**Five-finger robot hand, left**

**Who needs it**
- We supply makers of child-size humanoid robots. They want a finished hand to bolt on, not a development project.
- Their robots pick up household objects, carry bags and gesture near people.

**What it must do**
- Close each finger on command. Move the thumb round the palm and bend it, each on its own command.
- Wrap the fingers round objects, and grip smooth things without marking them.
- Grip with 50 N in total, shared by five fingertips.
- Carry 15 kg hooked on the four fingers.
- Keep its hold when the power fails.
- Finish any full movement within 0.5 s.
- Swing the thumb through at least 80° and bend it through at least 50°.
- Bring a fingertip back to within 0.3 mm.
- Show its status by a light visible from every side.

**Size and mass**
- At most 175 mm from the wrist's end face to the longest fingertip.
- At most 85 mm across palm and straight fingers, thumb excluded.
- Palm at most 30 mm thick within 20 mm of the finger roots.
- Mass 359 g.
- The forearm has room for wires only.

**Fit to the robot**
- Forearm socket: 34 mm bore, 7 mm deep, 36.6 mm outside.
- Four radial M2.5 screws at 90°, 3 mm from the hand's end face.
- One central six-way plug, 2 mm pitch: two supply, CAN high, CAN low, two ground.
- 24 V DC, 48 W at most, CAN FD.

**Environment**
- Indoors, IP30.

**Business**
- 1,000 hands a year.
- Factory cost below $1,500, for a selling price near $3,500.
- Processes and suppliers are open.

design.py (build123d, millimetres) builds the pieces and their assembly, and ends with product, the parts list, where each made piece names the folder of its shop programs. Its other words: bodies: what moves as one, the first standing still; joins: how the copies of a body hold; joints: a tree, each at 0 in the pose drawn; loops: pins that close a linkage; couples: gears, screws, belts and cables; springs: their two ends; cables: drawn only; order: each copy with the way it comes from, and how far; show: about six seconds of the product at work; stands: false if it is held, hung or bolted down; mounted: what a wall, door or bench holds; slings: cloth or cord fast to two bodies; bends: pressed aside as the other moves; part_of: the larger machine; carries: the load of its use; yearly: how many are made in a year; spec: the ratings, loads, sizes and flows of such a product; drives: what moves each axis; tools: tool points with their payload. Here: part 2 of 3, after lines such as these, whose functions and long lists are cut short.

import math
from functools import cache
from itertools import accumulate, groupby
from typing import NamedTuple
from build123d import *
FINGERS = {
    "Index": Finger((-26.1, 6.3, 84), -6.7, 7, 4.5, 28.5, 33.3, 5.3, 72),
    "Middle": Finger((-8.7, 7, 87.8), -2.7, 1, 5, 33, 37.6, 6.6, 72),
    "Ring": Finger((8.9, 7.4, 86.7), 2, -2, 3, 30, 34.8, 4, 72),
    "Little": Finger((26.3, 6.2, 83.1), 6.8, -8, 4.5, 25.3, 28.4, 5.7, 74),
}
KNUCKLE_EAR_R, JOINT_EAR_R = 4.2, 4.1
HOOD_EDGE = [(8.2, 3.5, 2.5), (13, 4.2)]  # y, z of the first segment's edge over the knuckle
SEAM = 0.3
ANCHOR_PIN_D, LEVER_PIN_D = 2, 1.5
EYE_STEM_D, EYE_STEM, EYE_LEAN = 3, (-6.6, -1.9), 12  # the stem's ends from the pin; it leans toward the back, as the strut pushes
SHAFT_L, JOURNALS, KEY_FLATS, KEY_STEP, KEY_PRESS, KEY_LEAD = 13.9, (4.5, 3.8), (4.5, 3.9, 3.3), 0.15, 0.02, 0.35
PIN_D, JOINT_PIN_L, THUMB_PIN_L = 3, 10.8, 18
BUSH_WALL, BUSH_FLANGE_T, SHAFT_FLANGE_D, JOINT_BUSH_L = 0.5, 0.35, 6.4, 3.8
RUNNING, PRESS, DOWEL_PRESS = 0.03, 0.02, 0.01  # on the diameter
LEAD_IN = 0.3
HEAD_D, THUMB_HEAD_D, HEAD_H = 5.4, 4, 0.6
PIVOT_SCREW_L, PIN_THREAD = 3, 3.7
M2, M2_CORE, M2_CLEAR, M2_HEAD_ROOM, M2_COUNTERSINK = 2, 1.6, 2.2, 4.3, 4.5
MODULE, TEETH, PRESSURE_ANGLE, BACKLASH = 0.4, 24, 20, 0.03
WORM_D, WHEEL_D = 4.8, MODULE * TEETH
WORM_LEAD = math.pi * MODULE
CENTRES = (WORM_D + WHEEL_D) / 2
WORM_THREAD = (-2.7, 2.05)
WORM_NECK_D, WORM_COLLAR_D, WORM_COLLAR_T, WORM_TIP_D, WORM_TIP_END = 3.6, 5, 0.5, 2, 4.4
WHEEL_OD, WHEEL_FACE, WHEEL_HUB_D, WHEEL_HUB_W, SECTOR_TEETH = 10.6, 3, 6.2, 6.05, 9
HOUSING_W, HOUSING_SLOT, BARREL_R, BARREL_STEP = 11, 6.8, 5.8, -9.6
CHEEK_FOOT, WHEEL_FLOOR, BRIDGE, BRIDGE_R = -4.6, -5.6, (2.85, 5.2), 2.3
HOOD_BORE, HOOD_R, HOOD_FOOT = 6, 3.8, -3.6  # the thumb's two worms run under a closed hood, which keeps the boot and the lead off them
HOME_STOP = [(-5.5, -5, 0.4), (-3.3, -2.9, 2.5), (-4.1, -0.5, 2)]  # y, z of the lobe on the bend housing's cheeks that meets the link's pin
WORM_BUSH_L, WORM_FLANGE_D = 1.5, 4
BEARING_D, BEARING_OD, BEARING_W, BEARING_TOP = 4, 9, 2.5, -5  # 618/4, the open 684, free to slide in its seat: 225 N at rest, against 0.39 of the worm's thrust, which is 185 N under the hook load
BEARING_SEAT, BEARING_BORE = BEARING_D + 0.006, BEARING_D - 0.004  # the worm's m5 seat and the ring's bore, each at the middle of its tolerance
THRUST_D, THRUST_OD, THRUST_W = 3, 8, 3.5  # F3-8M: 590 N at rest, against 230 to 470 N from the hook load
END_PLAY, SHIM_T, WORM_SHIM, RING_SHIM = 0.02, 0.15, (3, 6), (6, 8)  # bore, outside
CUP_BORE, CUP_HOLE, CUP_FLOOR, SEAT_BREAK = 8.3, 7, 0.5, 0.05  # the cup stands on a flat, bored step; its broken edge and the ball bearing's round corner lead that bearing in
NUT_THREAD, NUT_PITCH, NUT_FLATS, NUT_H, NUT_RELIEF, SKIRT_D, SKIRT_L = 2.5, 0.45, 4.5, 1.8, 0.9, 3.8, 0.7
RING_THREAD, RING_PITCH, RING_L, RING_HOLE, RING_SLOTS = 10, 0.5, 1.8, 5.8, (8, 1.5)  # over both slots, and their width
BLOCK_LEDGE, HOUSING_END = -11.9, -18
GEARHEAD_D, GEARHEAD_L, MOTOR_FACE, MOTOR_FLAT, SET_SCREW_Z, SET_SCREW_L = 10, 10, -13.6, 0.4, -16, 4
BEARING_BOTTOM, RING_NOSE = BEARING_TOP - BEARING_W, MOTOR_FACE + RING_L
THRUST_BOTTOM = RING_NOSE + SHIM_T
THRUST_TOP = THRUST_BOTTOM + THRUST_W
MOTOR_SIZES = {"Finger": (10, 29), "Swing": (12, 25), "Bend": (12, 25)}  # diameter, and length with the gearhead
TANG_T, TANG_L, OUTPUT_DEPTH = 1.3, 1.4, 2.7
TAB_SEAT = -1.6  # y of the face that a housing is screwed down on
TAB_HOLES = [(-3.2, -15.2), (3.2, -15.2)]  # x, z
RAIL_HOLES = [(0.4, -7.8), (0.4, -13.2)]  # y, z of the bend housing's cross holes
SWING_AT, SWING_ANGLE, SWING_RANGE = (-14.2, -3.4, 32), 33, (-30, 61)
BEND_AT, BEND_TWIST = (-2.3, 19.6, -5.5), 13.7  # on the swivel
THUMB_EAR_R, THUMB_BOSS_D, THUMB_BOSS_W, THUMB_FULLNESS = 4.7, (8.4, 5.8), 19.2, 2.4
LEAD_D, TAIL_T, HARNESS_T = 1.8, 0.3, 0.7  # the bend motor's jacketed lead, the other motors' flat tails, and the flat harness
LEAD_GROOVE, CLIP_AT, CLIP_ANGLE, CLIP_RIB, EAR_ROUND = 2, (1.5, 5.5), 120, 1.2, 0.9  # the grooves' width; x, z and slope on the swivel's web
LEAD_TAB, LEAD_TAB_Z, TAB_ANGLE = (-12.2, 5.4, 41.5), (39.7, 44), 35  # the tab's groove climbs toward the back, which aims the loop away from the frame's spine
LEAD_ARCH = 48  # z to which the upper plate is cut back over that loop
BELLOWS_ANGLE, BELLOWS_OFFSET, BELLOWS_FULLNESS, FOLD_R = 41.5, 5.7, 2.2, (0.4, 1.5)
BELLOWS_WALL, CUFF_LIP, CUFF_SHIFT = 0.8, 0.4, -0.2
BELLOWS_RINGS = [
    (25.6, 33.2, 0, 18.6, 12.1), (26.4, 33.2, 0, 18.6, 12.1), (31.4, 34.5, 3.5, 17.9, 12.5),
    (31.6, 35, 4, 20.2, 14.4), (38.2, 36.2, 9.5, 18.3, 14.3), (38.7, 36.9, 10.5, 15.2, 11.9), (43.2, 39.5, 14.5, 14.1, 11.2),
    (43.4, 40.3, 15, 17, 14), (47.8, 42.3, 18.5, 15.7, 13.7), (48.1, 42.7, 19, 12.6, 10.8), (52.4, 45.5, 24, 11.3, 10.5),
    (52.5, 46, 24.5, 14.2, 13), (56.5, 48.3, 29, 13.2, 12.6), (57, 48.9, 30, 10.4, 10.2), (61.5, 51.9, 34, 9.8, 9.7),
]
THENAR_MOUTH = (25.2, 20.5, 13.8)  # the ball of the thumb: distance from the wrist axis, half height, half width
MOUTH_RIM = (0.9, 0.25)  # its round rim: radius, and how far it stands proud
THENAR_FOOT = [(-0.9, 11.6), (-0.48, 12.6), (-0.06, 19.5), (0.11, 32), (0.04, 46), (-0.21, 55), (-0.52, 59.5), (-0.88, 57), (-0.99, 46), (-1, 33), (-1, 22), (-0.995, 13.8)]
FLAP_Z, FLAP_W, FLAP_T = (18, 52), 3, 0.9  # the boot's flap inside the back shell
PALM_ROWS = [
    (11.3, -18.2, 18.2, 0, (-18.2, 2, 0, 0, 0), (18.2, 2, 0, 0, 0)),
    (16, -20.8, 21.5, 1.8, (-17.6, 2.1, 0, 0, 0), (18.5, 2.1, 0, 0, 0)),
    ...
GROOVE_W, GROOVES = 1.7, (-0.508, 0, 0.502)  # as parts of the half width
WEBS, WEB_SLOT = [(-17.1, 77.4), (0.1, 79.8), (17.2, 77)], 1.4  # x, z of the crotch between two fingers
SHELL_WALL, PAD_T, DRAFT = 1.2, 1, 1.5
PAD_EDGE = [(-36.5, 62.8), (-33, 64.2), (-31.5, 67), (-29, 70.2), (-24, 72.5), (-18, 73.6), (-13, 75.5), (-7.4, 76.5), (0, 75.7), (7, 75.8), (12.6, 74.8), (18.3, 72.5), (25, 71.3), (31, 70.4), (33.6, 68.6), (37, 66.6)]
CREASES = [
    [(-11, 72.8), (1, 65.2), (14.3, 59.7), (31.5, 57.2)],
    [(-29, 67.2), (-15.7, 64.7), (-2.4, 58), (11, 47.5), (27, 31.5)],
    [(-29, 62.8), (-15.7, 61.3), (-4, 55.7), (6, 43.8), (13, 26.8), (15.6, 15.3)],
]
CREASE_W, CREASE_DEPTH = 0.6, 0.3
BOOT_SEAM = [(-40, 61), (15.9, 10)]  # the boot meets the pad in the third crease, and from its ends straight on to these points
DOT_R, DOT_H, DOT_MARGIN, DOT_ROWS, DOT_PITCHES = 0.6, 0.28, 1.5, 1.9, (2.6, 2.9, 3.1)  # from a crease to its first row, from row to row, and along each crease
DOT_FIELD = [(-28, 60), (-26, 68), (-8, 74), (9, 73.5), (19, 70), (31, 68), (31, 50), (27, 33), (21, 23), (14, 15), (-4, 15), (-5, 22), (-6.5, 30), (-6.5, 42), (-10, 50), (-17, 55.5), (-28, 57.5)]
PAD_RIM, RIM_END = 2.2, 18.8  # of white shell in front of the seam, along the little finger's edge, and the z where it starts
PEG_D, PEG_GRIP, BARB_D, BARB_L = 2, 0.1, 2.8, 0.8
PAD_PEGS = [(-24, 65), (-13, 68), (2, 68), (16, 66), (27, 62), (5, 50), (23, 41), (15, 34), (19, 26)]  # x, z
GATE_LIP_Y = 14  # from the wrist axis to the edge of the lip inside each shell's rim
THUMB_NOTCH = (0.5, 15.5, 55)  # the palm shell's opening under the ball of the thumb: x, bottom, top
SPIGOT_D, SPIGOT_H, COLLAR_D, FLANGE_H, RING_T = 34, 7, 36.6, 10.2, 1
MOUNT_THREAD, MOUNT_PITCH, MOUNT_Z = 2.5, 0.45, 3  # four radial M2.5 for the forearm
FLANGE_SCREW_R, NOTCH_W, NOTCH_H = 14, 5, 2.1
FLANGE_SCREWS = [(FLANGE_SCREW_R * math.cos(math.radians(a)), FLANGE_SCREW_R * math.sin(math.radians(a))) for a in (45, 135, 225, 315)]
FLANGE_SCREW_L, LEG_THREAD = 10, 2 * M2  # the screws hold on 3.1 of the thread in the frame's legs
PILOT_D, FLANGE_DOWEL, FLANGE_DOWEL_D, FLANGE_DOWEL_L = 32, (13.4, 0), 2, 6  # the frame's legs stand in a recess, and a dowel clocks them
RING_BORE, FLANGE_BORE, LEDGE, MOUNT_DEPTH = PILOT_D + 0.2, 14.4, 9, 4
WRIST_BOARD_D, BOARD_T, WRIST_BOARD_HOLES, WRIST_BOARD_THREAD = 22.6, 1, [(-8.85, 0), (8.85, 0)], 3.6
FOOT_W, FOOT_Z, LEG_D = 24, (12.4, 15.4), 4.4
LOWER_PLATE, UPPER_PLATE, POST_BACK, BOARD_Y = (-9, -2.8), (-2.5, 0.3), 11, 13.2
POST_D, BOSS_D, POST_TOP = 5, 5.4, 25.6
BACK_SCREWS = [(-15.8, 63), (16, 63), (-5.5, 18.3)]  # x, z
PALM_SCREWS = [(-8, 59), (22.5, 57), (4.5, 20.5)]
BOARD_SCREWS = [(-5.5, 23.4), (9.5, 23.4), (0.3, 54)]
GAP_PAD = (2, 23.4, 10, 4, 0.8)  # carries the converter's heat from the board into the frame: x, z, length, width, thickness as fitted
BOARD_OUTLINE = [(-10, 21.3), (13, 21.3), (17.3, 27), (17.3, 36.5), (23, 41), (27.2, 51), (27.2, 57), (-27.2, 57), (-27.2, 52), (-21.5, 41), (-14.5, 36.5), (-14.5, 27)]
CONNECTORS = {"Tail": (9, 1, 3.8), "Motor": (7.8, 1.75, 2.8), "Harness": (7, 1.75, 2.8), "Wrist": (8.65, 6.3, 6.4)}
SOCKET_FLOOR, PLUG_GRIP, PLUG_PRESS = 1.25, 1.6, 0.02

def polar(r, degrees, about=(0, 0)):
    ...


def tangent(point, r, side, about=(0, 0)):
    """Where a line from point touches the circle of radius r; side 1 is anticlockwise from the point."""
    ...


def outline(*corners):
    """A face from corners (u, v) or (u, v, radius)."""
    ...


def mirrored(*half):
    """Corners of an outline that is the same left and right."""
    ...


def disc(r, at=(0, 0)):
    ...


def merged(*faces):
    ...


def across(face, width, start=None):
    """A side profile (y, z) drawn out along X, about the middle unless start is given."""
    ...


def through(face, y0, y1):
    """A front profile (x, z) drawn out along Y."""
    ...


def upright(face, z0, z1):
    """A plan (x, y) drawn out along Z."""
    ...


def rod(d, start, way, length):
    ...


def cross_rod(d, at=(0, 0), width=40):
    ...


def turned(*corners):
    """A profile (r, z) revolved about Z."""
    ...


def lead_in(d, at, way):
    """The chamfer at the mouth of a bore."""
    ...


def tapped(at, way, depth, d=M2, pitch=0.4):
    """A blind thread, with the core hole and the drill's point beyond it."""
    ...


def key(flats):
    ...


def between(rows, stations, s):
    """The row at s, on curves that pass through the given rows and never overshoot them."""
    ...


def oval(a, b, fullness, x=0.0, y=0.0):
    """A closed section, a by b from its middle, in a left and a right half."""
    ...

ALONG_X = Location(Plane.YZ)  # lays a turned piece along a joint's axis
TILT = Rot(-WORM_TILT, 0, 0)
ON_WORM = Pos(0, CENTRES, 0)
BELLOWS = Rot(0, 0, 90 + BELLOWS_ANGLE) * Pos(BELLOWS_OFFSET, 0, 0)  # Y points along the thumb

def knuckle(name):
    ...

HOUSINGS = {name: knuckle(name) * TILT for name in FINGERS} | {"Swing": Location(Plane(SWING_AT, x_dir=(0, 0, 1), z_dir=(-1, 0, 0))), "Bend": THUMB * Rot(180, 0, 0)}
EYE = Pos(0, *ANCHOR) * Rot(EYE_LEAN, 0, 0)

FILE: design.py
def bellows_skin(wall=0.0):
    """The bellows' outside, or with a wall its inside, which runs past both ends. The narrow cuff has the section of the thumb's tube, and a lip that grips it."""
    rings = [[*ring, BELLOWS_FULLNESS, 0, 0] for ring in BELLOWS_RINGS[:2]] + [[*ring, THUMB_FULLNESS, CUFF_SHIFT, BEND_TWIST * min(1, 0.45 + k / 20)] for k, ring in enumerate(BELLOWS_RINGS[2:])]
    for k, ring in enumerate(rings):
        shift = -1 if k == 0 else 1 if k == len(rings) - 1 else 0 if k == 1 else 0.8 if k % 4 in (2, 3) else -0.8
        ring[0:2] = polar(shift * wall, ring[2], ring[:2])
        lip = CUFF_LIP if wall and k == len(rings) - 1 else 0
        ring[3:5] = ring[3] - wall - lip, ring[4] - wall - lip
    rounded = [rings[0], rings[1]]
    for before, here, after in zip(rings[1:], rings[2:], rings[3:]):
        crest = here[4] > min(before[4], after[4]) + 1
        a, b = ([u + (v - u) * min(0.5, (FOLD_R[crest] - wall * (0.6 if crest else -0.4)) / math.dist(here[:2] + here[3:4], end[:2] + end[3:4])) for u, v in zip(here, end)] for end in (before, after))
        rounded += [[(1 - t) ** 2 * p + 2 * t * (1 - t) * q + t * t * r for p, q, r in zip(a, here, b)] for t in ((0, 1 / 3, 2 / 3, 1) if crest else (0, 1))]
    return Solid.make_loft([Pos(x, r, z) * Rot(90 + tilt, 0, twist) * oval(b, a, fullness) for r, z, tilt, a, b, fullness, x, twist in rounded + rings[-1:]], ruled=True)


# ================================================================ palm
# side -1 is the palm side, side 1 the back

BOTTOM, TOP = PALM_ROWS[0][0], PALM_ROWS[-1][0]
PALM_STATIONS = [BOTTOM + (TOP - BOTTOM) * k / 29 for k in range(30)]


@cache
def palm_row(z, side):
    return between([(*r[1:4], *r[4 if side < 0 else 5]) for r in PALM_ROWS], [r[0] for r in PALM_ROWS], z)


def seam_y(z):
    return palm_row(z, 1)[2]


def palm_point(u, z, side):
    """The skin at height z; u runs from -1 at the thumb edge to 1 at the little edge."""
    left, right, seam, y, fullness, flat, arch, groove = palm_row(z, side)
    half = (right - left) / 2
    rise = (1 - min(1, max(0, abs(u) * half - flat) / (half - flat)) ** fullness) ** (1 / fullness)
    high = abs(y - seam) - arch * (u * half / 26) ** 2 - sum(groove / (1 + ((u - g) * half / GROOVE_W) ** 2) for g in GROOVES)
    lean = math.tan(math.radians(DRAFT)) * abs(y - seam)
    return Vector((left + right) / 2 + u * (half - lean * rise * u * u), seam + side * high * rise, z)


def skin_at(x, z, side):
    left, right = palm_row(z, side)[:2]
    return palm_point((2 * x - left - right) / (right - left), z, side)


def spread(k, per_bay=10):
    """Points of a section stand closer at the edges and in the grooves."""
    borders = (-1, *GROOVES, 1)
    bay = min(k // per_bay, 3)
    t = k / per_bay - bay
    at_edge = (bay == 0 and t < 0.5) or (bay == 3 and t > 0.5)
    t = (1 - math.cos(math.pi * t)) / 2 if at_edge else t - 0.57 * math.sin(2 * math.pi * t) / (2 * math.pi)
    return borders[bay] + (borders[bay + 1] - borders[bay]) * t


def palm_section(z, side, depth):
    """One half of the palm's outline at height z, or the line that lies a depth under it and runs 1 past the seam."""
    at = max(BOTTOM, min(z, TOP))
    skin = [palm_point(spread(k), at, side) for k in range(41)]
    low, high = ([palm_point(spread(k), max(BOTTOM, min(at + dz, TOP)), side) for k in range(41)] for dz in (-1, 1))
    points = []
    if depth > SHELL_WALL:  # over the pad's edge the palm shell thins to one wall
        depth -= PAD_T * max(0, min(1, (z - 76) / 4))
    for k, p in enumerate(skin):
        along = (skin[k + 1] - skin[k - 1]).normalized() if 0 < k < 40 else Vector(0, side if k == 0 else -side, 0)
        out = Vector(-along.Y, along.X, 0) * side
        slope = (high[k] - low[k]).dot(out) / (high[k].Z - low[k].Z)
        points.append(p - out * depth * math.hypot(1, slope) + Vector(0, -side * (depth > 0) * (k in (0, 40)) * min(depth, 1), z - at))
    ways = [Vector(s * math.tan(math.radians(DRAFT)) * side, s * side, 0) * abs(points[a].Y - points[b].Y) for s, a, b in ((1, 0, 1), (-1, 40, 39))]
    ways = [Vector(abs(w.X), w.Y, 0) for w in ways]
    return Wire([Edge.make_spline(points, ways, parameters=list(range(41)), scale=False), Edge.make_line(points[-1], points[0])])


@cache
def palm_body(side, depth=0.0):
    """Half of the palm, or the room a depth under its skin, which runs past both ends."""
    stations = [BOTTOM - depth / 2, *PALM_STATIONS[1:-1], TOP + depth / 2]
    return Solid.make_loft([palm_section(z, side, depth) for z in stations])


def behind_seam(offset):
    """All that lies behind the seam between the shells, from an offset on."""
    line = [Vector(seam_y(z) + offset, z) for z in PALM_STATIONS]
    a, b = line[0], line[-1]
    return across(Face(Wire([Edge.make_spline(line), *Wire.make_polygon([b, (b.X, 200), (100, 200), (100, -100), (a.X, -100), a], close=False).edges()])), 300)


def collar_cut(name):
    """What the shells leave free for a finger: a hood over the knuckle at the back, a low collar on the palm side."""
    r, hood = KNUCKLE_EAR_R + SEAM, [(y + 0.1, z - SEAM - 0.1, *more) for y, z, *more in HOOD_EDGE]
    side = merged(outline((-20, -12), (-5.6, -r - 0.1), (0, -r), tangent(hood[0][:2], r, -1), *hood, (20, hood[1][1]), (20, 30), (-20, 30)), disc(r))
    edges = [-40] + [x for x, z in WEBS] + [40]
    k = list(FINGERS).index(name)
    return (knuckle(name) * across(side, 40)) & through(outline((edges[k], 60), (edges[k + 1], 60), (edges[k + 1], 120), (edges[k], 120)), -30, 40)


def web_slots(side, wall=0.0):
    """The slots between the fingers, or the walls round them; they widen by the draft away from the seam."""
    def section(x, z, depth):
        more = wall + depth * math.tan(math.radians(DRAFT / 2))
        r = WEB_SLOT / 2 + more
        return Plane.XZ.offset(-seam_y(z) - side * depth) * outline((x - r, z - more, r), (x + r, z - more, r), (x + r, 120), (x - r, 120)).outer_wire()

    return [Solid.make_loft([section(x, z, -3), section(x, z, 20)], ruled=True) for x, z in WEBS]


def pad_rim():
    """What the pad leaves free along the little finger's edge; it rounds the pad's upper corner, and near the wrist it ends short of a feather edge"""
    line = [Vector(seam_y(z) - PAD_RIM * part, z) for z, part in ((RIM_END, 0.48), (27, 1), (40, 1), (52, 1), (60, 1.05), (65, 1.4), (69, 2.4), (72, 3.8))]
    return across(Face(Wire([Edge.make_spline(line), *Wire.make_polygon([line[-1], (line[-1].X, 80), (20, 80), (20, RIM_END), line[0]], close=False).edges()])), 20, 17.5) & through(outline((17, 5), (40, 5), (40, 80), (29, 80)), -20, 30)


@cache
def pad_region():
    edge = [Vector(*p) for p in PAD_EDGE]
    return through(Face(Wire([Edge.make_spline(edge), *Wire.make_polygon([edge[-1], (60, 60), (60, 0), (-60, 0), (-60, 60), edge[0]], close=False).edges()])), -60, 30) - pad_rim()


def gate_lip(side):
    """A lip inside a shell's wrist rim. It carries the gate, whose vestige then hangs free within the light ring's bore"""
    edge, root, top = side * GATE_LIP_Y, side * COLLAR_D / 2, BOTTOM + SHELL_WALL
    rise = abs(root - edge) * math.tan(math.radians(DRAFT))
    return across(outline((edge, FLANGE_H), (root, FLANGE_H), (root, top), (edge, top - rise)), COLLAR_D)


def back_bosses():
    return [Solid.make_cone(BOSS_D / 2, BOSS_D / 2 + 0.2, 10, Plane((x, POST_BACK, z), z_dir=(0, 1, 0))) for x, z in BACK_SCREWS]


def insert_holes():
    """Cored down to the level of the wall."""
    return [Solid.make_cone(1.44, 1.35, skin_at(x, z, 1).Y - POST_BACK - SHELL_WALL + 0.6, Plane((x, POST_BACK - 1, z), z_dir=(0, 1, 0))) for x, z in BACK_SCREWS]


@cache
def back_room():
    """All that the back shell's core forms."""
    with BuildPart() as room:
        add(palm_body(1, SHELL_WALL))
        add(back_bosses() + web_slots(1, SHELL_WALL - 0.2), mode=Mode.SUBTRACT)
        add(gate_lip(1), mode=Mode.SUBTRACT)
        add(insert_holes())
    return room.part


@cache
def make_back_shell():
    """The back of the hand, with four knuckles; it is screwed on from inside."""
    with BuildPart() as part:
        add(palm_body(1))
        add(back_room(), mode=Mode.SUBTRACT)
        add(web_slots(1), mode=Mode.SUBTRACT)
        for name in FINGERS:
            add(collar_cut(name), mode=Mode.SUBTRACT)
    return part.part


def palm_seats():
    """Where the palm shell's bosses stand on the frame: x, y, z."""
    return [(x, UPPER_PLATE[0] if z > 45 else LOWER_PLATE[0], z) for x, z in PALM_SCREWS]


def thumb_notch():
    x, low, high = THUMB_NOTCH
    return through(outline((-60, low), (x, low, 9), (x, high, 14), (-60, high)), -40, 20)


def block_pocket(name):
    """Room in the palm shell's collar for the front of a knuckle block."""
    return knuckle(name) * upright(outline(*mirrored((5.8, -9.5, 4), (5.8, 2))), -11.5, 5)


@cache
def palm_room():
    with BuildPart() as room:
        add(palm_body(-1, PAD_T + SHELL_WALL))
        add([Solid.make_cone(3.2, 3.4, 12, Plane(at, z_dir=(0, -1, 0))) for at in palm_seats()] + web_slots(-1, SHELL_WALL - 0.2), mode=Mode.SUBTRACT)
        add(gate_lip(-1), mode=Mode.SUBTRACT)
        add([block_pocket(name) for name in FINGERS])
    return room.part


def screw_wells():
    return [Pos(x, y, z) * Rot(90, 0, 0) * turned((0, -0.5), (M2_CLEAR / 2, -0.5), (M2_CLEAR / 2, 1), (M2_HEAD_ROOM / 2, 1), (M2_HEAD_ROOM / 2 + 0.2, 13), (0, 13)) for x, y, z in palm_seats()]


def peg_holes():
    return [rod(PEG_D, skin_at(x, z, -1) + (0, PAD_T * 0.7, 0), (0, 1, 0), 3.7) for x, z in PAD_PEGS]


def pegs():
    """The pad's pegs, each with a barb that catches behind the palm shell's wall."""
    found, r = [], (PEG_D + PEG_GRIP) / 2
    for x, z in PAD_PEGS:
        at = skin_at(x, z, -1)
        slope = math.hypot(skin_at(x + 1, z, -1).Y - at.Y, skin_at(x, z + 1, -1).Y - at.Y)
        root, seat = PAD_T * 0.7, (PAD_T + SHELL_WALL) * math.hypot(1, slope) + slope * r + 0.05
        found.append(Plane(at, z_dir=(0, 1, 0)) * turned((0, root), (r, root), (r, seat), (BARB_D / 2, seat), (BARB_D / 2, seat + 0.3), (r - 0.2, seat + BARB_L), (0, seat + BARB_L)))
    return found


@cache
def palm_shell_skin():
    with BuildPart() as part:
        add(palm_body(-1))
        add(pad_region() - palm_body(-1, PAD_T), mode=Mode.SUBTRACT)
        add([thumb_notch(), *screw_wells(), *peg_holes(), *web_slots(-1)], mode=Mode.SUBTRACT)
        for name in FINGERS:
            add(collar_cut(name), mode=Mode.SUBTRACT)
    return part.part


@cache
def make_palm_shell():
    """The palm side: four collars, and under them a bed for the pad, open at the ball of the thumb."""
    with BuildPart() as part:
        add(palm_shell_skin())
        add(palm_room(), mode=Mode.SUBTRACT)
    return part.part


def skin_normal(u, z):
    p = palm_point(u, z, -1)
    return (palm_point(u + 0.01, z, -1) - p).cross(palm_point(u, z + 0.3, -1) - p).normalized()


@cache
def thenar(wall=0.0):
    """The ball of the thumb, or with a wall its inside: each line of it leaves the mouth along the thumb, and curves into the palm's skin."""
    r, a, b, middle, lines = THENAR_MOUTH[0], THENAR_MOUTH[1] - wall, THENAR_MOUTH[2] - wall, BELLOWS_RINGS[0][1], []
    for k, (u, z) in enumerate(THENAR_FOOT):
        c, s = polar(1, 30 * k)
        reach = (abs(c) ** BELLOWS_FULLNESS + abs(s) ** BELLOWS_FULLNESS) ** (-1 / BELLOWS_FULLNESS)
        mouth, inner = ((BELLOWS * Pos(-b * reach * s, y, middle - a * reach * c)).position for y in (r, r - 1))
        out = skin_normal(u, z)
        foot = palm_point(u, z, -1) - out * (0.2 + 1.2 * wall)
        lines.append(Edge.make_bezier(mouth, mouth + (inner - mouth) * ((foot - mouth).dot(out) / (inner - mouth).dot(out)), foot))
    sections = [Wire([Edge.make_spline([line @ (k / 6) for line in lines], periodic=True, parameters=list(range(len(lines) + 1)))]) for k in range(7)]
    return Solid(Shell([Face(sections[0]), *Shell.make_loft(sections).faces(), *Shell.make_loft([sections[-1], Vertex(-5, 3, middle)], ruled=True).faces()]))


def mouth_rim():
    (r, a, b), (round_r, proud) = THENAR_MOUTH, MOUTH_RIM
    arc = [polar(round_r, angle, (proud - round_r, r)) for angle in range(-75, 76, 25)]
    return Solid.make_loft([Plane.XZ.offset(-y) * oval(b + more, a + more, BELLOWS_FULLNESS, y=BELLOWS_RINGS[0][1]) for more, y in arc])


def boot_flap():
    """It lies inside the back shell along the thumb's edge, where the palm shell is cut away, so that a pull on the boot loads its bond in shear."""
    heights = [FLAP_Z[0] + (FLAP_Z[1] - FLAP_Z[0]) * k / 6 for k in range(7)]
    strip = lambda x0, x1, y0, y1: Solid.make_loft([Pos(palm_row(z, 1)[0], seam_y(z), z) * outline((x0, y0), (x1, y0), (x1, y1), (x0, y1)).outer_wire() for z in heights])
    return [strip(0.6, SHELL_WALL + FLAP_T + 0.2, -1.4, -0.2), strip(0.8, SHELL_WALL + FLAP_T + 0.3, -0.6, FLAP_W) & palm_body(1, SHELL_WALL)]


def crease_lines():
    return [Edge.make_spline([Vector(*p) for p in crease]) for crease in CREASES]


def band(line, width):
    left, right = ([line @ (k / 8) + (line % (k / 8)).cross(Vector(0, 0, side * width / 2)) for k in range(9)] for side in (1, -1))
    return Face(Wire([Edge.make_spline(left), Edge.make_line(left[-1], right[-1]), Edge.make_spline(right), Edge.make_line(right[0], left[0])]))


@cache
def boot_plan():
    """The part of the palm that the boot covers."""
    crease, (top, bottom) = crease_lines()[2], BOOT_SEAM
    return Face(Wire([crease, *Wire.make_polygon([crease @ 1, bottom, (top[0], bottom[1]), top, crease @ 0], close=False).edges()]))


@cache
def dot_places():
    """x, z of the studs that give the palm its grip: each row follows the nearest crease."""
    field, lines, found = outline(*DOT_FIELD), crease_lines(), []
    for offset in (DOT_MARGIN + row * DOT_ROWS for row in range(11)):
        for line, pitch, side in ((line, pitch, side) for line, pitch in zip(lines, DOT_PITCHES) for side in (1, -1)):
            path = Edge.make_spline([line @ (k / 8) + (line % (k / 8)).cross(Vector(0, 0, side * offset)) for k in range(8, -1, -1)])
            for along in (k * pitch / path.length for k in range(-2, 26)):
                t = max(0, min(along, 1))
                p = path @ t + (path % t) * (along - t) * path.length
                if field.is_inside(p) and min(crease.distance_to(p) for crease in lines) > max(offset - 1, 1.2) and all((p - q).length > 1.7 for q in found):
                    found.append(p)
    return found


def dots(on_boot):
    found = []
    for x, z, _ in dot_places():
        left, right = palm_row(z, -1)[:2]
        u = (2 * x - left - right) / (right - left)
        if abs(u) < 0.93 and boot_plan().is_inside((x, z)) == on_boot:
            p, out = min([(palm_point(u, z, -1), skin_normal(u, z)), *thenar().find_intersection_points(Axis((x, -40, z), (0, 1, 0)))], key=lambda hit: hit[0].Y)
            found.append(Solid.make_sphere(DOT_R, Plane(p + out * (DOT_H - DOT_R), x_dir=-out, z_dir=out.cross(Vector(1, 0, 0)))))
    return found


@cache
def palm_skin(on_boot):
    """The outside of the palm's silicone, with its three creases: the boot's part, or the pad's."""
    grooves = [through(band(line, CREASE_W), -30, 0) for line in crease_lines()]
    with BuildPart() as part:
        add(palm_body(-1))
        add((Part() + grooves) - palm_body(-1, CREASE_DEPTH), mode=Mode.SUBTRACT)
        add(through(boot_plan(), -60, 30), mode=Mode.INTERSECT if on_boot else Mode.SUBTRACT)
        if on_boot:
            add(thenar())
            add(BELLOWS * mouth_rim())
            add(BELLOWS * bellows_skin())
        else:
            add(pad_region(), mode=Mode.INTERSECT)
        add(behind_seam(-0.15), mode=Mode.SUBTRACT)
    return part.part


@cache
def make_palm_pad():
    """Silicone skin of the palm, with creases and rows of studs."""
    with BuildPart() as part:
        add(palm_skin(False))
        add(palm_body(-1, PAD_T), mode=Mode.SUBTRACT)
        add(dots(False) + pegs())
    return part.part


def boot_rooms():
    """The bed on the palm shell, the hollow ball of the thumb over the shell's notch, and the inside of the folds."""
    return [palm_body(-1, PAD_T), thenar(BELLOWS_WALL) & thumb_notch(), BELLOWS * bellows_skin(BELLOWS_WALL)]


@cache
def make_bellows():
    """Silicone boot over the thumb's two driven joints: three folds and the ball of the thumb in one thin wall, which is fast only round the palm shell's notch and at the cuff.
    So the ball goes with the thumb, and the root, whose edges are round, leans only on the side that the swing has made slack."""
    with BuildPart() as part:
        add(palm_skin(True))
        for room in boot_rooms():
            add(room, mode=Mode.SUBTRACT)
        add(boot_flap())
        add(dots(True))
    return part.part

# ================================================================ worm drives


def housing_side(kind):
    """Side profile of a worm housing. A knuckle block has tall cheeks and a lip, which shield the strut's fork."""
    back, top, seat = CENTRES + BARREL_R + 0.2, BRIDGE[1], TAB_SEAT
    barrel = [(back, HOUSING_END), (seat, HOUSING_END)]
    if kind == "Knuckle":
        return outline((8.5, 4.2), (CENTRES + BRIDGE_R + 0.7, 2.6), (back, -8.5), *barrel, (seat, BLOCK_LEDGE), (-4.3, BLOCK_LEDGE), (-6.8, -8.8), (-6.2, 4.6, 3), (-2.2, 7.4, 5), (2, 7, 4))
    front = HOME_STOP if kind == "Bend" else [(-4.1, -1.6, 3.5)]
    return outline((CENTRES + HOOD_R + 0.2, top, 3), (back, HOOD_FOOT), *barrel, (seat, WHEEL_FLOOR, 2.6), *front, (-4.1, top, 4.4))


def housing_plans(kind):
    """Outlines seen along the worm, each with the heights that it lies between: beside the worm, round the bearings, and round the lock ring and the gearhead."""
    w, front = HOUSING_W / 2, (-7, 3.6) if kind == "Knuckle" else (-7,)
    worm, shoulder, foot = (0, CENTRES), (w, CENTRES - 2), CHEEK_FOOT if kind == "Knuckle" else HOOD_FOOT
    if kind == "Knuckle":
        upper = outline((-w, *front), (w, *front), shoulder, (0, CENTRES + BRIDGE_R * 1.4, BRIDGE_R), (-w, shoulder[1]))
    else:
        upper = merged(outline(*mirrored((w, *front), shoulder, tangent(shoulder, HOOD_R, 1, worm))), disc(HOOD_R, worm))
    barrel = lambda r: merged(outline(*mirrored((w, *front), (w, CENTRES))), disc(r, worm))
    return [(upper, foot, 10), (barrel(w), BARREL_STEP, foot), (barrel(BARREL_R), -20, BARREL_STEP)]


BLOCK_EYE = TILT.inverse() * EYE
BRIDGE_EDGE, EYE_FLOOR, PIN_WAY_D = CENTRES - BRIDGE_R, -7.1, ANCHOR_PIN_D + 0.3
SHAFT_BUSH_D, WORM_BUSH_D = JOURNALS[0] + 2 * BUSH_WALL, WORM_TIP_D + 2 * BUSH_WALL
RING_CORE, RING_THREAD_END, SEAT_END, THRUST_SEAT = RING_THREAD - RING_PITCH, RING_NOSE + 1.5 * RING_PITCH, CHEEK_FOOT + 0.2, THRUST_TOP + END_PLAY
CUP_TOP = THRUST_SEAT + CUP_FLOOR


def slot_floors(kind):
    """The slot between the cheeks, for the wheel; in a knuckle block it steps down for the strut's fork."""
    steps = [(BRIDGE_EDGE, WHEEL_FLOOR)] + [(-0.4, EYE_FLOOR)] * (kind == "Knuckle")
    return [(upright(outline(*mirrored((HOUSING_SLOT / 2, -10), (HOUSING_SLOT / 2, y, 1.6))), z, 10), z) for y, z in steps]


def worm_window():
    return through(outline(*mirrored((HOUSING_SLOT / 2, CHEEK_FOOT, 1.1), (HOUSING_SLOT / 2, BRIDGE[0], 1.1))), 0, 14)


def housing_threads(kind):
    """Where the M2 threads start that run into the gearhead's bore: the set screw's, and those of the screws from the frame."""
    return [(x, TAB_SEAT, z) for x, z in [(0, SET_SCREW_Z), *TAB_HOLES * (kind != "Bend")]]


@cache
def make_housing(kind):
    """Knuckle block, swing housing or bend housing: two cheeks for the wheel's shaft, and in line the worm's bush, its bearing, the cup, the lock ring and the gearhead."""
    bores = turned((0, HOUSING_END), (GEARHEAD_D / 2, HOUSING_END), (RING_THREAD / 2, RING_THREAD_END), (RING_CORE / 2, RING_THREAD_END), (RING_CORE / 2, CUP_TOP), (BEARING_OD / 2 + SEAT_BREAK, CUP_TOP),
                   (BEARING_OD / 2, CUP_TOP + SEAT_BREAK), (BEARING_OD / 2, SEAT_END), (WORM_BUSH_D / 2, SEAT_END), (WORM_BUSH_D / 2, 10), (0, 10))
    with BuildPart() as part:
        add(across(housing_side(kind), 2 * BARREL_R + 1))
        add(Part() + [upright(*plan) for plan in housing_plans(kind)], mode=Mode.INTERSECT)
        add([slot for slot, floor in slot_floors(kind)], mode=Mode.SUBTRACT)
        add(worm_window() if kind == "Knuckle" else ON_WORM * upright(disc(HOOD_BORE / 2), BEARING_TOP, BRIDGE[0]), mode=Mode.SUBTRACT)
        add([ON_WORM * bores, cross_rod(SHAFT_BUSH_D)], mode=Mode.SUBTRACT)
        add(lead_in(GEARHEAD_D, (0, CENTRES, HOUSING_END), (0, 0, 1)), mode=Mode.SUBTRACT)
        add([rod(M2, at, (0, 1, 0), CENTRES - at[1]) for at in housing_threads(kind)], mode=Mode.SUBTRACT)
        if kind == "Knuckle":
            end = EYE_STEM[0]
            add(BLOCK_EYE * turned((0, 0), (EYE_STEM_D / 2, 0), (EYE_STEM_D / 2, end + 0.1), (0, end - 0.8)), mode=Mode.SUBTRACT)
            add(BLOCK_EYE * cross_rod(PIN_WAY_D), mode=Mode.SUBTRACT)
        if kind == "Bend":
            add([cross_rod(M2, at) for at in RAIL_HOLES], mode=Mode.SUBTRACT)
    return part.part


WORM_OD, WORM_ROOT_D = WORM_D + 2 * MODULE, WORM_D - 2.5 * MODULE
WORM_ROOT_W = (WORM_LEAD + BACKLASH) / 2 - 2.5 * MODULE * math.tan(math.radians(PRESSURE_ANGLE))
WORM_PHASE = WORM_LEAD / 4  # height of a groove on the side of +X
NUT_SEAT, SHIM_SEAT, WORM_COLLAR = THRUST_BOTTOM - END_PLAY, THRUST_TOP + SHIM_T, BEARING_TOP + WORM_COLLAR_T
TANG_ROOT = MOTOR_FACE - SKIRT_L + 0.1
WORM_ENDS = (TANG_ROOT - TANG_L, WORM_TIP_END)
WORM_SEATS = ((WORM_TIP_D - RUNNING) / 2, BEARING_SEAT / 2, (THRUST_D - RUNNING) / 2, NUT_THREAD / 2 - 0.65 * NUT_PITCH)  # radii: tip, journal, stem, and the relief under the nut


def worm_profile():
    """r, z from the tip to the tang."""
    (low, high), (bottom, top), (tip, journal, stem, relief), crest, nut = WORM_THREAD, WORM_ENDS, WORM_SEATS, WORM_OD / 2, NUT_THREAD / 2
    return [(tip - 0.3, top), (tip, top - 0.3), (tip, high), (crest - 0.5, high), (crest, high - 0.5), (crest, low + 0.5), (crest - 0.5, low), (WORM_NECK_D / 2, low), (WORM_NECK_D / 2, WORM_COLLAR),
            (WORM_COLLAR_D / 2, WORM_COLLAR), (WORM_COLLAR_D / 2, BEARING_TOP), (journal, BEARING_TOP), (journal, SHIM_SEAT + 0.15), (journal - 0.15, SHIM_SEAT), (stem, SHIM_SEAT), (stem, NUT_SEAT),
            (relief, NUT_SEAT), (relief, NUT_SEAT - NUT_RELIEF), (nut, NUT_SEAT - NUT_RELIEF), (nut, bottom + 0.25), (nut - 0.25, bottom)]


@cache
def make_worm():
    """Single-start right-hand worm, case-hardened and polished, with a collar for its ball bearing, a thread for the nut, and a tang that the gearhead's output drives."""
    rise = WORM_OD / 2 + 0.1 - WORM_ROOT_D / 2
    wide = WORM_ROOT_W / 2 + rise * math.tan(math.radians(PRESSURE_ANGLE))
    groove = Plane.XZ * outline((WORM_ROOT_D / 2, -WORM_ROOT_W / 2), (WORM_ROOT_D / 2 + rise, -wide), (WORM_ROOT_D / 2 + rise, wide), (WORM_ROOT_D / 2, WORM_ROOT_W / 2))
    turn = Solid.sweep(groove, Edge.make_helix(WORM_LEAD, WORM_LEAD, WORM_D / 2), is_frenet=True)
    with BuildPart() as part:
        add(turned((0, WORM_ENDS[1]), *worm_profile(), (0, WORM_ENDS[0])))
        for k in range(-3, 3):
            add(Pos(0, 0, k * WORM_LEAD + WORM_PHASE) * turn, mode=Mode.SUBTRACT)
        with Locations(*[(0, side * (TANG_T / 2 + 1), WORM_ENDS[0]) for side in (1, -1)]):
            Box(5, 2, 2 * TANG_L, mode=Mode.SUBTRACT)
    return part.part


THROAT_R, HOB_R, TOOTH_STEP = WORM_D / 2 - MODULE, WORM_D / 2 + 1.25 * MODULE, 360 / TEETH  # the hob is the worm, with tips that cut the root's clearance


def flank_point(z, depth, side):
    """Where the worm's thread, a depth inside the pitch line, rolls on the wheel in the plane z; the gap lies about the first axis."""
    u, slope, lead = WORM_D / 2 + depth, math.tan(math.radians(PRESSURE_ANGLE)), WORM_LEAD / 2 / math.pi
    r = math.hypot(u, z)
    thread = lead * math.atan2(z, u) + side * ((WORM_LEAD + BACKLASH) / 4 - (r - WORM_D / 2) * slope)
    contact = depth / (lead * z / r**2 + side * slope * u / r)
    return Vector(CENTRES - u, contact, z).rotate(Axis.Z, -math.degrees((contact - thread) / (WHEEL_D / 2)))


def tooth_gap():
    """One gap between two teeth: its flanks and its root wrap round the worm, so that the flanks touch it along a line."""
    sections = []
    for z in ((WHEEL_FACE / 2 + 0.05) * k / 2 for k in range(-2, 3)):
        deepest, middle = math.sqrt((WORM_OD / 2) ** 2 - z**2) - WORM_D / 2, z * MODULE / WORM_D
        flanks = [[flank_point(z, deepest - (deepest + 0.56) * k / 4, side) for k in range(5)] for side in (1, -1)]
        root = [Vector(CENTRES - math.sqrt(HOB_R**2 - z**2), middle + side * MODULE / 3, z) for side in (1, -1)]
        lines = [(flanks[0][-1], flanks[1][-1]), (flanks[1][0], root[1]), root[::-1], (root[0], flanks[0][0])]
        sections.append(Wire([Edge.make_spline(flanks[0], parameters=list(range(5))), Edge.make_spline(flanks[1][::-1], parameters=list(range(5))), *[Edge.make_line(*ends) for ends in lines]]))
    return Solid.make_loft(sections)


def sector_relief():
    """The teeth that are milled away, to let the strut pass."""
    half = SECTOR_TEETH * TOOTH_STEP / 2
    return (outline((0, 0), *(polar(9, half + (360 - 2 * half) * k / 4) for k in range(5))) - disc(WHEEL_HUB_D / 2)).faces()[0]


@cache
def make_wheel():
    """Throated worm wheel, cut down to a sector that is the same either way round. The hook load bends its teeth with 700 MPa, so it is tempered steel and not bronze.
    It is plunge-hobbed with stock on its flanks, lapped to size on a master worm so that they bear along a line, and phosphated. It is 12 HRC softer than the polished worm; the grease has EP additives and molybdenum disulphide."""
    with BuildPart() as part:
        Cylinder(WHEEL_OD / 2, WHEEL_FACE)
        add(Solid.make_torus(CENTRES, THROAT_R), mode=Mode.SUBTRACT)
        with PolarLocations(0, SECTOR_TEETH + 1, -SECTOR_TEETH * TOOTH_STEP / 2, (SECTOR_TEETH + 1) * TOOTH_STEP):
            add(tooth_gap(), mode=Mode.SUBTRACT)
        add(upright(sector_relief(), -5, 5), mode=Mode.SUBTRACT)
        Cylinder(WHEEL_HUB_D / 2, WHEEL_HUB_W)
        add(upright(key(KEY_FLATS[1]), -5, 5), mode=Mode.SUBTRACT)
        add([lead_in(KEY_FLATS[1], (0, 0, side * WHEEL_HUB_W / 2), (0, 0, -side)) for side in (1, -1)], mode=Mode.SUBTRACT)
    return part.part


def pin_bore(length):
    """Drilled through, and tapped M2 at both ends."""
    bore = [(M2 / 2, -length / 2), (M2 / 2, PIN_THREAD - length / 2), (M2_CORE / 2, PIN_THREAD - length / 2)]
    return bore + [(r, -z) for r, z in bore[::-1]]


def pin_profile(length):
    r = (PIN_D - RUNNING) / 2
    return [(r - 0.2, length / 2), (r, length / 2 - 0.2), (r, 0.2 - length / 2), (r - 0.2, -length / 2)]


@cache
def make_pin(length):
    with BuildPart() as part:
        with BuildSketch(Plane.XZ):
            add(outline(*pin_profile(length), *pin_bore(length)))
        revolve(axis=Axis.Z)
    return part.part


EAR_START = HOUSING_W / 2 + 0.05
KEY_SPANS = [(EAR_START, SHAFT_L / 2), (-WHEEL_HUB_W / 2, WHEEL_HUB_W / 2), (-SHAFT_L / 2, -EAR_START)]


def shaft_profile():
    """r, z from the small end; a cone leads each key into its seat."""
    (large, small), head, end = ((d - RUNNING) / 2 for d in JOURNALS), KEY_FLATS[0] / math.sqrt(3), SHAFT_L / 2
    return [(small - KEY_LEAD, -end), (small, KEY_LEAD - end), (small, -WHEEL_HUB_W / 2), (large, KEY_LEAD - WHEEL_HUB_W / 2), (large, EAR_START), (head, EAR_START + KEY_LEAD), (head, end)]


@cache
def make_shaft():
    """Wheel shaft: two round journals, and three keys that are pressed into the ears and the wheel in one stroke, so that nothing rocks."""
    with BuildPart() as part:
        with BuildSketch(Plane.XZ):
            add(outline(*shaft_profile(), *pin_bore(SHAFT_L)[::-1]))
        revolve(axis=Axis.Z)
        add([upright((disc(4) - key(flats + KEY_PRESS)).face(), *ends) for flats, ends in zip(KEY_FLATS, KEY_SPANS)], mode=Mode.SUBTRACT)
    return part.part


# bore, outside, length beyond the flange, flange
BUSHES = {
    "Shaft bush": (JOURNALS[0], SHAFT_BUSH_D, (HOUSING_W - HOUSING_SLOT) / 2, SHAFT_FLANGE_D),
    "Small shaft bush": (JOURNALS[1], SHAFT_BUSH_D, (HOUSING_W - HOUSING_SLOT) / 2, SHAFT_FLANGE_D),
    "Joint bush": (PIN_D, PIN_D + 2 * BUSH_WALL, JOINT_BUSH_L, HEAD_D),
    "Worm bush": (WORM_TIP_D, WORM_BUSH_D, WORM_BUSH_L, WORM_FLANGE_D),
}


def bush_profile(name):
    bore, d, length, flange = BUSHES[name]
    r = (d + PRESS) / 2
    return [(bore / 2, length), (r - 0.2, length), (r, length - LEAD_IN), (r, 0), (flange / 2, 0), (flange / 2, -BUSH_FLANGE_T), (bore / 2, -BUSH_FLANGE_T)]


@cache
def make_bush(name):
    """Bronze bush, pressed in up to its flange. The flanges of a housing's two shaft bushes keep the wheel's throat on the worm."""
    with BuildPart() as part:
        with BuildSketch(Plane.XZ):
            add(outline(*bush_profile(name)))
        revolve(axis=Axis.Z)
    return part.part


@cache
def make_nut():
    """Its face is turned square and has no countersink: drawn to 0.2 N m on the hard stem, it presses that with 200 MPa. A skirt carries its thread on into the gearhead's mouth."""
    with BuildPart() as part:
        with BuildSketch():
            RegularPolygon(NUT_FLATS / 2, 6, major_radius=False)
        extrude(amount=NUT_H)
        with BuildSketch():
            Circle(SKIRT_D / 2)
        extrude(amount=-SKIRT_L)
        Hole(NUT_THREAD / 2)
    return part.part


def cup_profile():
    """r, z from the rim over the outside, and back through the bore."""
    d, bore, hole = RING_CORE - RUNNING, CUP_BORE / 2, CUP_HOLE / 2
    return [(d / 2, RING_NOSE), (d / 2, CUP_TOP), (hole, CUP_TOP), (hole, THRUST_SEAT), (bore, THRUST_SEAT), (bore, RING_NOSE)]


@cache
def make_cup():
    """Holds the thrust bearing. The lock ring clamps its rim, so its depth alone, turned in one chucking, makes the bearing's outer gap."""
    with BuildPart() as part:
        with BuildSketch(Plane.XZ):
            add(outline(*cup_profile()))
        revolve(axis=Axis.Z)
    return part.part


def lock_ring_profile():
    """r, z from the nose."""
    r = RING_THREAD / 2
    return [(r - LEAD_IN, RING_NOSE), (r, RING_NOSE - LEAD_IN), (r, MOTOR_FACE + LEAD_IN), (r - LEAD_IN, MOTOR_FACE)]


@cache
def make_lock_ring():
    """Drawn to 1.5 N m on the cup's rim, with a tube of 9 x 5.8 that passes over tang and nut and has two dogs for its slots. Its nose backs the thrust bearing, and the gearhead stands on its other face."""
    with BuildPart() as part:
        add(turned((0, RING_NOSE), *lock_ring_profile(), (0, MOTOR_FACE)))
        with BuildSketch():
            Circle(RING_HOLE / 2)
            Rectangle(*RING_SLOTS)
        extrude(amount=MOTOR_FACE, mode=Mode.SUBTRACT)
    return part.part


# ================================================================ frame, wrist and boards

BAR_BACK, PLATE_JOIN, SCREW_SEAT, BACK_SCREW_SEAT = 4.4, -5.4, TAB_SEAT - 2, UPPER_PLATE[1]
BAR_STEP = (-1.3, 69.6)  # y, z: room for the palm shell's collars
FOOT_WINDOW = outline((-2.6, 0.4, 1.6), (6.6, 0.4, 1.6), (6.6, 10, 1.6), (-2.6, 10, 1.6))
PEDESTAL_BACK, MOTOR_FLOOR, DOWEL_DEPTH = BOARD_Y - GAP_PAD[4], CENTRES - GEARHEAD_D / 2 - 0.2, 3.4


def block_seat(name):
    """What the mill cuts for a finger, each with its floor, in the block's axes: the ledge that the block stands on, the pocket that locates it, and room for the motor.
    One side of the pocket opens out where it would leave only a fin."""
    w, side, end = HOUSING_W / 2 + 0.05, 1 if name in ("Middle", "Little") else -1, HOUSING_END - 2.4
    opening = [(w, end, 2.2), (w, -17.4, 2.2), (w + 1.6, -14.6, 2.2), (w + 1.6, 0)] if name in ("Middle", "Ring") else [(w + 3.2, end, 2.2), (w + 3.2, 0)]
    pocket = outline(*[(side * x, *rest) for x, *rest in [(-w, 0), (-w, end, 2.2), *opening]])
    motor = outline(*mirrored((4.4, MOTOR_FACE - MOTOR_SIZES["Finger"][1] - 2.4, 2.2), (4.4, HOUSING_END)))
    return [(through(face, floor, 14), floor) for face, floor in ((outline(*mirrored((8.9, BLOCK_LEDGE), (8.9, 0))), -8), (pocket, TAB_SEAT), (motor, MOTOR_FLOOR))]


def swing_seat():
    w = HOUSING_W / 2 + 0.05
    return HOUSINGS["Swing"] * through(outline(*mirrored((w, HOUSING_END - 2.4, 2.2), (w, -10))), TAB_SEAT, 0.7)


TAB = Pos(LEAD_TAB) * Rot(0, 0, -TAB_ANGLE)  # X along the lead, toward its loop


def lead_groove():
    r = LEAD_GROOVE / 2
    return TAB * across(outline((-r, -r, r), (2 * r, -r), (2 * r, r), (-r, r, r)), 3 * LEAD_GROOVE)


def frame_levels():
    """The frame's outlines (x, z), each with the y that it lies between."""
    gaps = [c for x, z in WEBS[::-1] for c in ((x + 2.4, 77), (x + 2.4, z - 6.5, 1.6), (x - 2.4, z - 6.5, 1.6), (x - 2.4, 77))]
    bar = [(29.4, 60.4, 3), (29.4, 77), *gaps, (-28.8, 77), (-28.8, 60.4, 3)]
    rib = lambda x0, x1, z: outline((x0 - 1.3, z, 1.2), (x0 + 1.3, z, 1.2), (x1 + 1.3, 63), (x1 - 1.3, 63))
    (left, z), (right, _), foot, tab = *BOARD_SCREWS[:2], FOOT_Z[1], LEAD_TAB[0] + LEAD_GROOVE / 2
    return [
        (outline((-1.6, foot), (12, foot), (12, 21, 4), (18.4, 30, 6), (17.5, 40.5, 3), (-1.6, 40.5, 2)), *LOWER_PLATE),
        (outline((-1.6, 38.4), (17, 38.4, 2), (17, 48, 2), (-1.6, 48, 2)), PLATE_JOIN, UPPER_PLATE[1]),
        (outline((-1.6, 38.4), (18, 38.4, 3), (28, 54, 6), *bar, (-16.5, 43, 3), (tab, 43), (tab, LEAD_ARCH, 3.2), (-1.6, LEAD_ARCH, 2.2)), *UPPER_PLATE),
        (outline(*bar), UPPER_PLATE[0], BAR_BACK),
        (rib(-14.2, BACK_SCREWS[0][0], 43), UPPER_PLATE[0], BAR_BACK), (rib(0.3, 0.3, 38.6), UPPER_PLATE[0], BAR_BACK), (rib(14.2, BACK_SCREWS[1][0], 39), UPPER_PLATE[0], BAR_BACK),
        (outline((-1.6, foot), (12, foot), (12, POST_TOP), (-1.6, POST_TOP)), LOWER_PLATE[1], UPPER_PLATE[1]),
        *[(outline((x - 2.5, foot), (x + 2.5, foot), (x + 2.5, POST_TOP, 2), (x - 2.5, POST_TOP, 2)), UPPER_PLATE[1], POST_BACK) for x in (left, right)],
        (outline((left, 2 * z - POST_TOP), (right, 2 * z - POST_TOP), (right, POST_TOP), (left, POST_TOP)), UPPER_PLATE[1], PEDESTAL_BACK),
        (Pos(LEAD_TAB[0], 0) * outline(*mirrored((LEAD_GROOVE / 2, LEAD_TAB_Z[0], 0.5), (LEAD_GROOVE / 2, LEAD_TAB_Z[1], 0.5))), UPPER_PLATE[0], LEAD_TAB[1] + LEAD_GROOVE / 2),
        *[(disc(POST_D / 2, at), 0, POST_BACK) for at in BACK_SCREWS[:2]],
        *[(disc(2.1, at), UPPER_PLATE[1], BOARD_Y) for at in BOARD_SCREWS],
    ]


def block_screw_holes():
    """The counterbores and holes under the four knuckle blocks, in the form of frame_holes."""
    on = lambda at, x, y, z: (tuple((at * Pos(x, y, z)).position), tuple((at * Pos(0, 1, 0)).position - at.position))
    return [(*on(HOUSINGS[name], x, -9, z), d, depth, False) for name in FINGERS for x, z in TAB_HOLES for d, depth in ((M2_HEAD_ROOM, SCREW_SEAT + 9), (M2_CLEAR, TAB_SEAT + 10))]


def frame_holes():
    """Start, way, diameter and depth of each hole that lies square to the frame, and whether it is tapped M2."""
    holes = [((SWING_AT[0] - z, LOWER_PLATE[0], SWING_AT[2] + x), (0, 1, 0), M2_CLEAR, 4.5, False) for x, z in TAB_HOLES]
    holes += [((x, -3, z), (0, 1, 0), M2_HEAD_ROOM, BACK_SCREW_SEAT + 3, False) for x, z in BACK_SCREWS[:2]]
    holes += [((x, POST_BACK, z), (0, -1, 0), M2_CLEAR, POST_BACK + 1, False) for x, z in BACK_SCREWS]
    holes += [(at, (0, 1, 0), M2, 4, True) for at in palm_seats()]
    holes += [((x, BOARD_Y, z), (0, -1, 0), M2, 5, True) for x, z in BOARD_SCREWS]
    return holes + [((x, y, LEDGE), (0, 0, 1), M2, LEG_THREAD, True) for x, y in FLANGE_SCREWS]


def dowel_hole(d, way, depth):
    """A blind hole from the joint between frame and flange, with its lead-in and the drill's point."""
    return Plane((*FLANGE_DOWEL, LEDGE), z_dir=(0, 0, way)) * turned((0, 0), (d / 2 + LEAD_IN, 0), (d / 2, LEAD_IN), (d / 2, depth), (0, depth + 0.3 * d))


def foot_plan():
    return (disc((PILOT_D - RUNNING) / 2) & outline(*mirrored((PILOT_D, -FOOT_W / 2), (PILOT_D, FOOT_W / 2)))).face()


@cache
def make_frame():
    """Carries the four knuckle blocks, the swing housing and the driver board down to a foot, whose four legs are piloted in the wrist flange and whose fifth holds the dowel."""
    with BuildPart() as part:
        with BuildSketch(Plane.XY.offset(LEDGE)):
            with Locations(*FLANGE_SCREWS):
                Circle(LEG_D / 2)
            with Locations(FLANGE_DOWEL):
                Circle(FLANGE_DOWEL_D)
            add(foot_plan(), mode=Mode.INTERSECT)
        extrude(amount=FOOT_Z[0] - LEDGE)
        add(upright((foot_plan() - FOOT_WINDOW).face(), *FOOT_Z))
        add([through(*level) for level in frame_levels()])
        add(through(outline(*mirrored((40, BAR_STEP[1]), (40, 90))), -10, BAR_STEP[0]), mode=Mode.SUBTRACT)
        for name in FINGERS:
            add([HOUSINGS[name] * cut for cut, floor in block_seat(name)], mode=Mode.SUBTRACT)
        add([swing_seat(), lead_groove(), dowel_hole(FLANGE_DOWEL_D - DOWEL_PRESS, 1, DOWEL_DEPTH)], mode=Mode.SUBTRACT)
        add([rod(d, at, way, depth) for at, way, d, depth, tapped in frame_holes() + block_screw_holes()], mode=Mode.SUBTRACT)
    return part.part


def flange_profile():
    return [(FLANGE_BORE / 2 + 0.4, 0), (SPIGOT_D / 2 - 0.4, 0), (SPIGOT_D / 2, 0.4), (SPIGOT_D / 2, SPIGOT_H), (COLLAR_D / 2, SPIGOT_H), (COLLAR_D / 2, FLANGE_H), (PILOT_D / 2 + LEAD_IN, FLANGE_H),
            (PILOT_D / 2, FLANGE_H - LEAD_IN), (PILOT_D / 2, LEDGE), (FLANGE_BORE / 2, LEDGE), (FLANGE_BORE / 2, 0.4)]


@cache
def make_flange():
    """Wrist flange: spigot and collar for the forearm, four radial threads, four notches for its own screws, and a recess for the wrist board and the frame's legs."""
    with BuildPart() as part:
        with BuildSketch(Plane.XZ):
            add(outline(*flange_profile()))
        revolve(axis=Axis.Z)
        with BuildSketch():
            with PolarLocations(FLANGE_SCREW_R + 3, 4, 45):
                SlotCenterToCenter(6, NOTCH_W - 0.6)
        extrude(amount=NOTCH_H, mode=Mode.SUBTRACT)
        add([rod(M2_CLEAR, (x, y, 0), (0, 0, 1), FLANGE_H) for x, y in FLANGE_SCREWS], mode=Mode.SUBTRACT)
        add([tapped((*polar(SPIGOT_D / 2, a), MOUNT_Z), (*polar(-1, a), 0), MOUNT_DEPTH, MOUNT_THREAD, MOUNT_PITCH) for a in range(0, 360, 90)], mode=Mode.SUBTRACT)
        add([tapped((x, y, LEDGE), (0, 0, -1), WRIST_BOARD_THREAD) for x, y in WRIST_BOARD_HOLES], mode=Mode.SUBTRACT)
        add(dowel_hole(FLANGE_DOWEL_D + RUNNING, -1, DOWEL_DEPTH), mode=Mode.SUBTRACT)
    return part.part


@cache
def make_light_ring():
    """Diffuser between flange and shells, centred by the frame's legs."""
    with BuildPart() as part:
        with BuildSketch():
            Circle(COLLAR_D / 2)
            Circle(RING_BORE / 2, mode=Mode.SUBTRACT)
        extrude(amount=RING_T)
    return part.part


@cache
def make_wrist_board():
    with BuildPart() as part:
        with BuildSketch():
            Circle(WRIST_BOARD_D / 2)
            with Locations(*WRIST_BOARD_HOLES):
                Circle(M2_CLEAR / 2, mode=Mode.SUBTRACT)
        extrude(amount=BOARD_T)
    return part.part


DRIVER_BOARD = Location(Plane((0, BOARD_Y, 0), x_dir=(-1, 0, 0), z_dir=(0, 1, 0)))  # chips toward the back shell


@cache
def make_driver_board():
    with BuildPart() as part:
        with BuildSketch():
            Polygon(*[(-x, z) for x, z in BOARD_OUTLINE[::-1]], align=None)
            with Locations(*[(-x, z) for x, z in BOARD_SCREWS]):
                Circle(M2_CLEAR / 2, mode=Mode.SUBTRACT)
        extrude(amount=BOARD_T)
    return part.part


# ================================================================ bought parts

STANDING = (Align.CENTER, Align.CENTER, Align.MIN)


@cache
def make_gear_motor(kind):
    """Encoder, brushless coreless motor and planetary gearhead in one. The gearhead is its pilot, and has a flat for the set screw opposite the tail."""
    (d, length), pilot, step = MOTOR_SIZES[kind], (GEARHEAD_D - RUNNING) / 2, MOTOR_FACE - GEARHEAD_L
    r, end = d / 2, MOTOR_FACE - length
    with BuildPart() as part:
        add(turned((0, MOTOR_FACE - OUTPUT_DEPTH), (2.15, MOTOR_FACE - OUTPUT_DEPTH), (2.15, MOTOR_FACE), (pilot - 0.3, MOTOR_FACE), (pilot, MOTOR_FACE - 0.3), (pilot, step + 0.2), (pilot - 0.2, step), (r - 0.1, step), (r, step - 0.1),
                   (r, end + 2.7), (r - 0.2, end + 2.5), (r, end + 2.3), (r, end + 0.4), (r - 0.4, end), (0, end)))
        with Locations((0, MOTOR_FLAT - GEARHEAD_D / 2 - 1, SET_SCREW_Z)):
            Box(GEARHEAD_D, 2, 3, mode=Mode.SUBTRACT)
    return part.part


@cache
def make_motor_output():
    with BuildPart() as part:
        add(upright(disc(2.1), MOTOR_FACE - OUTPUT_DEPTH, TANG_ROOT - 0.1))
        with Locations((0, 0, TANG_ROOT)):
            Box(5, TANG_T + RUNNING, 2 * TANG_L + 0.3, mode=Mode.SUBTRACT)
    return part.part


@cache
def make_gap_pad():
    with BuildPart() as part:
        Box(GAP_PAD[2], GAP_PAD[4], GAP_PAD[3])
    return part.part


@cache
def make_ring(bore, d, length):
    """A bearing's ring, a shim, or with a negative length a threaded insert."""
    with BuildPart() as part:
        with BuildSketch():
            Circle(d / 2)
            Circle(bore / 2, mode=Mode.SUBTRACT)
        extrude(amount=length)
    return part.part


@cache
def make_dowel(d, length):
    with BuildPart() as part:
        Cylinder(d / 2, length, align=STANDING)
        chamfer(part.edges().filter_by(GeomType.CIRCLE), d / 10)
    return part.part


@cache
def make_screw(kind, length, wafer_d=HEAD_D):
    """M2 screw with a "wafer", "pan" or "cap" head."""
    head = {"wafer": [(wafer_d / 2, 0), (wafer_d / 2, HEAD_H, 0.2), (0, HEAD_H)], "pan": [(2, 0), (2, 0.72), (1.2, 1.6), (0, 1.6)], "cap": [(1.9, 0), (1.9, 1.8), (1.75, 2), (0, 2)]}[kind]
    with BuildPart() as part:
        add(turned((0, -length), (0.76, -length), (M2 / 2, 0.24 - length), (M2 / 2, 0), *head))
        with BuildSketch(Plane.XY.offset(head[-1][1])):
            if kind == "pan":
                Rectangle(1.9, 0.45)
                Rectangle(0.45, 1.9)
            else:
                RegularPolygon(0.45 if kind == "wafer" else 0.75, 6, major_radius=False)
        extrude(amount=-1.0, mode=Mode.SUBTRACT)
    return part.part


@cache
def make_sunk_screw(d, length, head_d):
    """Countersunk socket screw, or with a head as wide as its thread a set screw."""
    with BuildPart() as part:
        add(turned((0, -length), (0.35 * d, -length), (d / 2, 0.15 * d - length), *[(d / 2, (d - head_d) / 2)] * (head_d > d), (head_d / 2, 0), (0, 0)))
        with BuildSketch():
            RegularPolygon(0.65 if head_d > d else 0.45, 6, major_radius=False)
        extrude(amount=-1.0, mode=Mode.SUBTRACT)
    return part.part


@cache
def make_socket(kind):
    """Mouth toward +Z; it is off centre, which keys the plug."""
    w, thick, length = CONNECTORS[kind]
    with BuildPart() as part:
        Box(w, thick, length, align=STANDING)
        with Locations((0, 0.07 * thick, SOCKET_FLOOR)):
            Box(*((w - 1.4, TAIL_T + 0.04) if kind == "Tail" else (w - 1.6, 0.6 * thick)), length, align=STANDING, mode=Mode.SUBTRACT)
    return part.part


@cache
def make_plug(kind):
    w, thick, length = CONNECTORS[kind]
    with BuildPart() as part:
        with Locations((0, 0.07 * thick, SOCKET_FLOOR)):
            Box(w - 1.6 + PLUG_PRESS, 0.6 * thick, length - SOCKET_FLOOR, align=STANDING)
        with Locations((0, 0.03 * thick, length)):
            Box(w, 0.85 * thick, PLUG_GRIP, align=STANDING)
    return part.part


# ================================================================ the hand


def both_sides(at, reach):
    """Two places on a joint's axis, each looking outward."""
    return [at * Rot(0, 90 * side, 0) * Pos(0, 0, reach) for side in (1, -1)]


def cross_pin(at, yz, length):
    return at * Pos(-length / 2, *yz) * ALONG_X


def facing(x, y, z, way):
    """A screw whose head looks along +y or -y."""
    return Pos(x, y, z) * Rot(-90 * way, 0, 0)
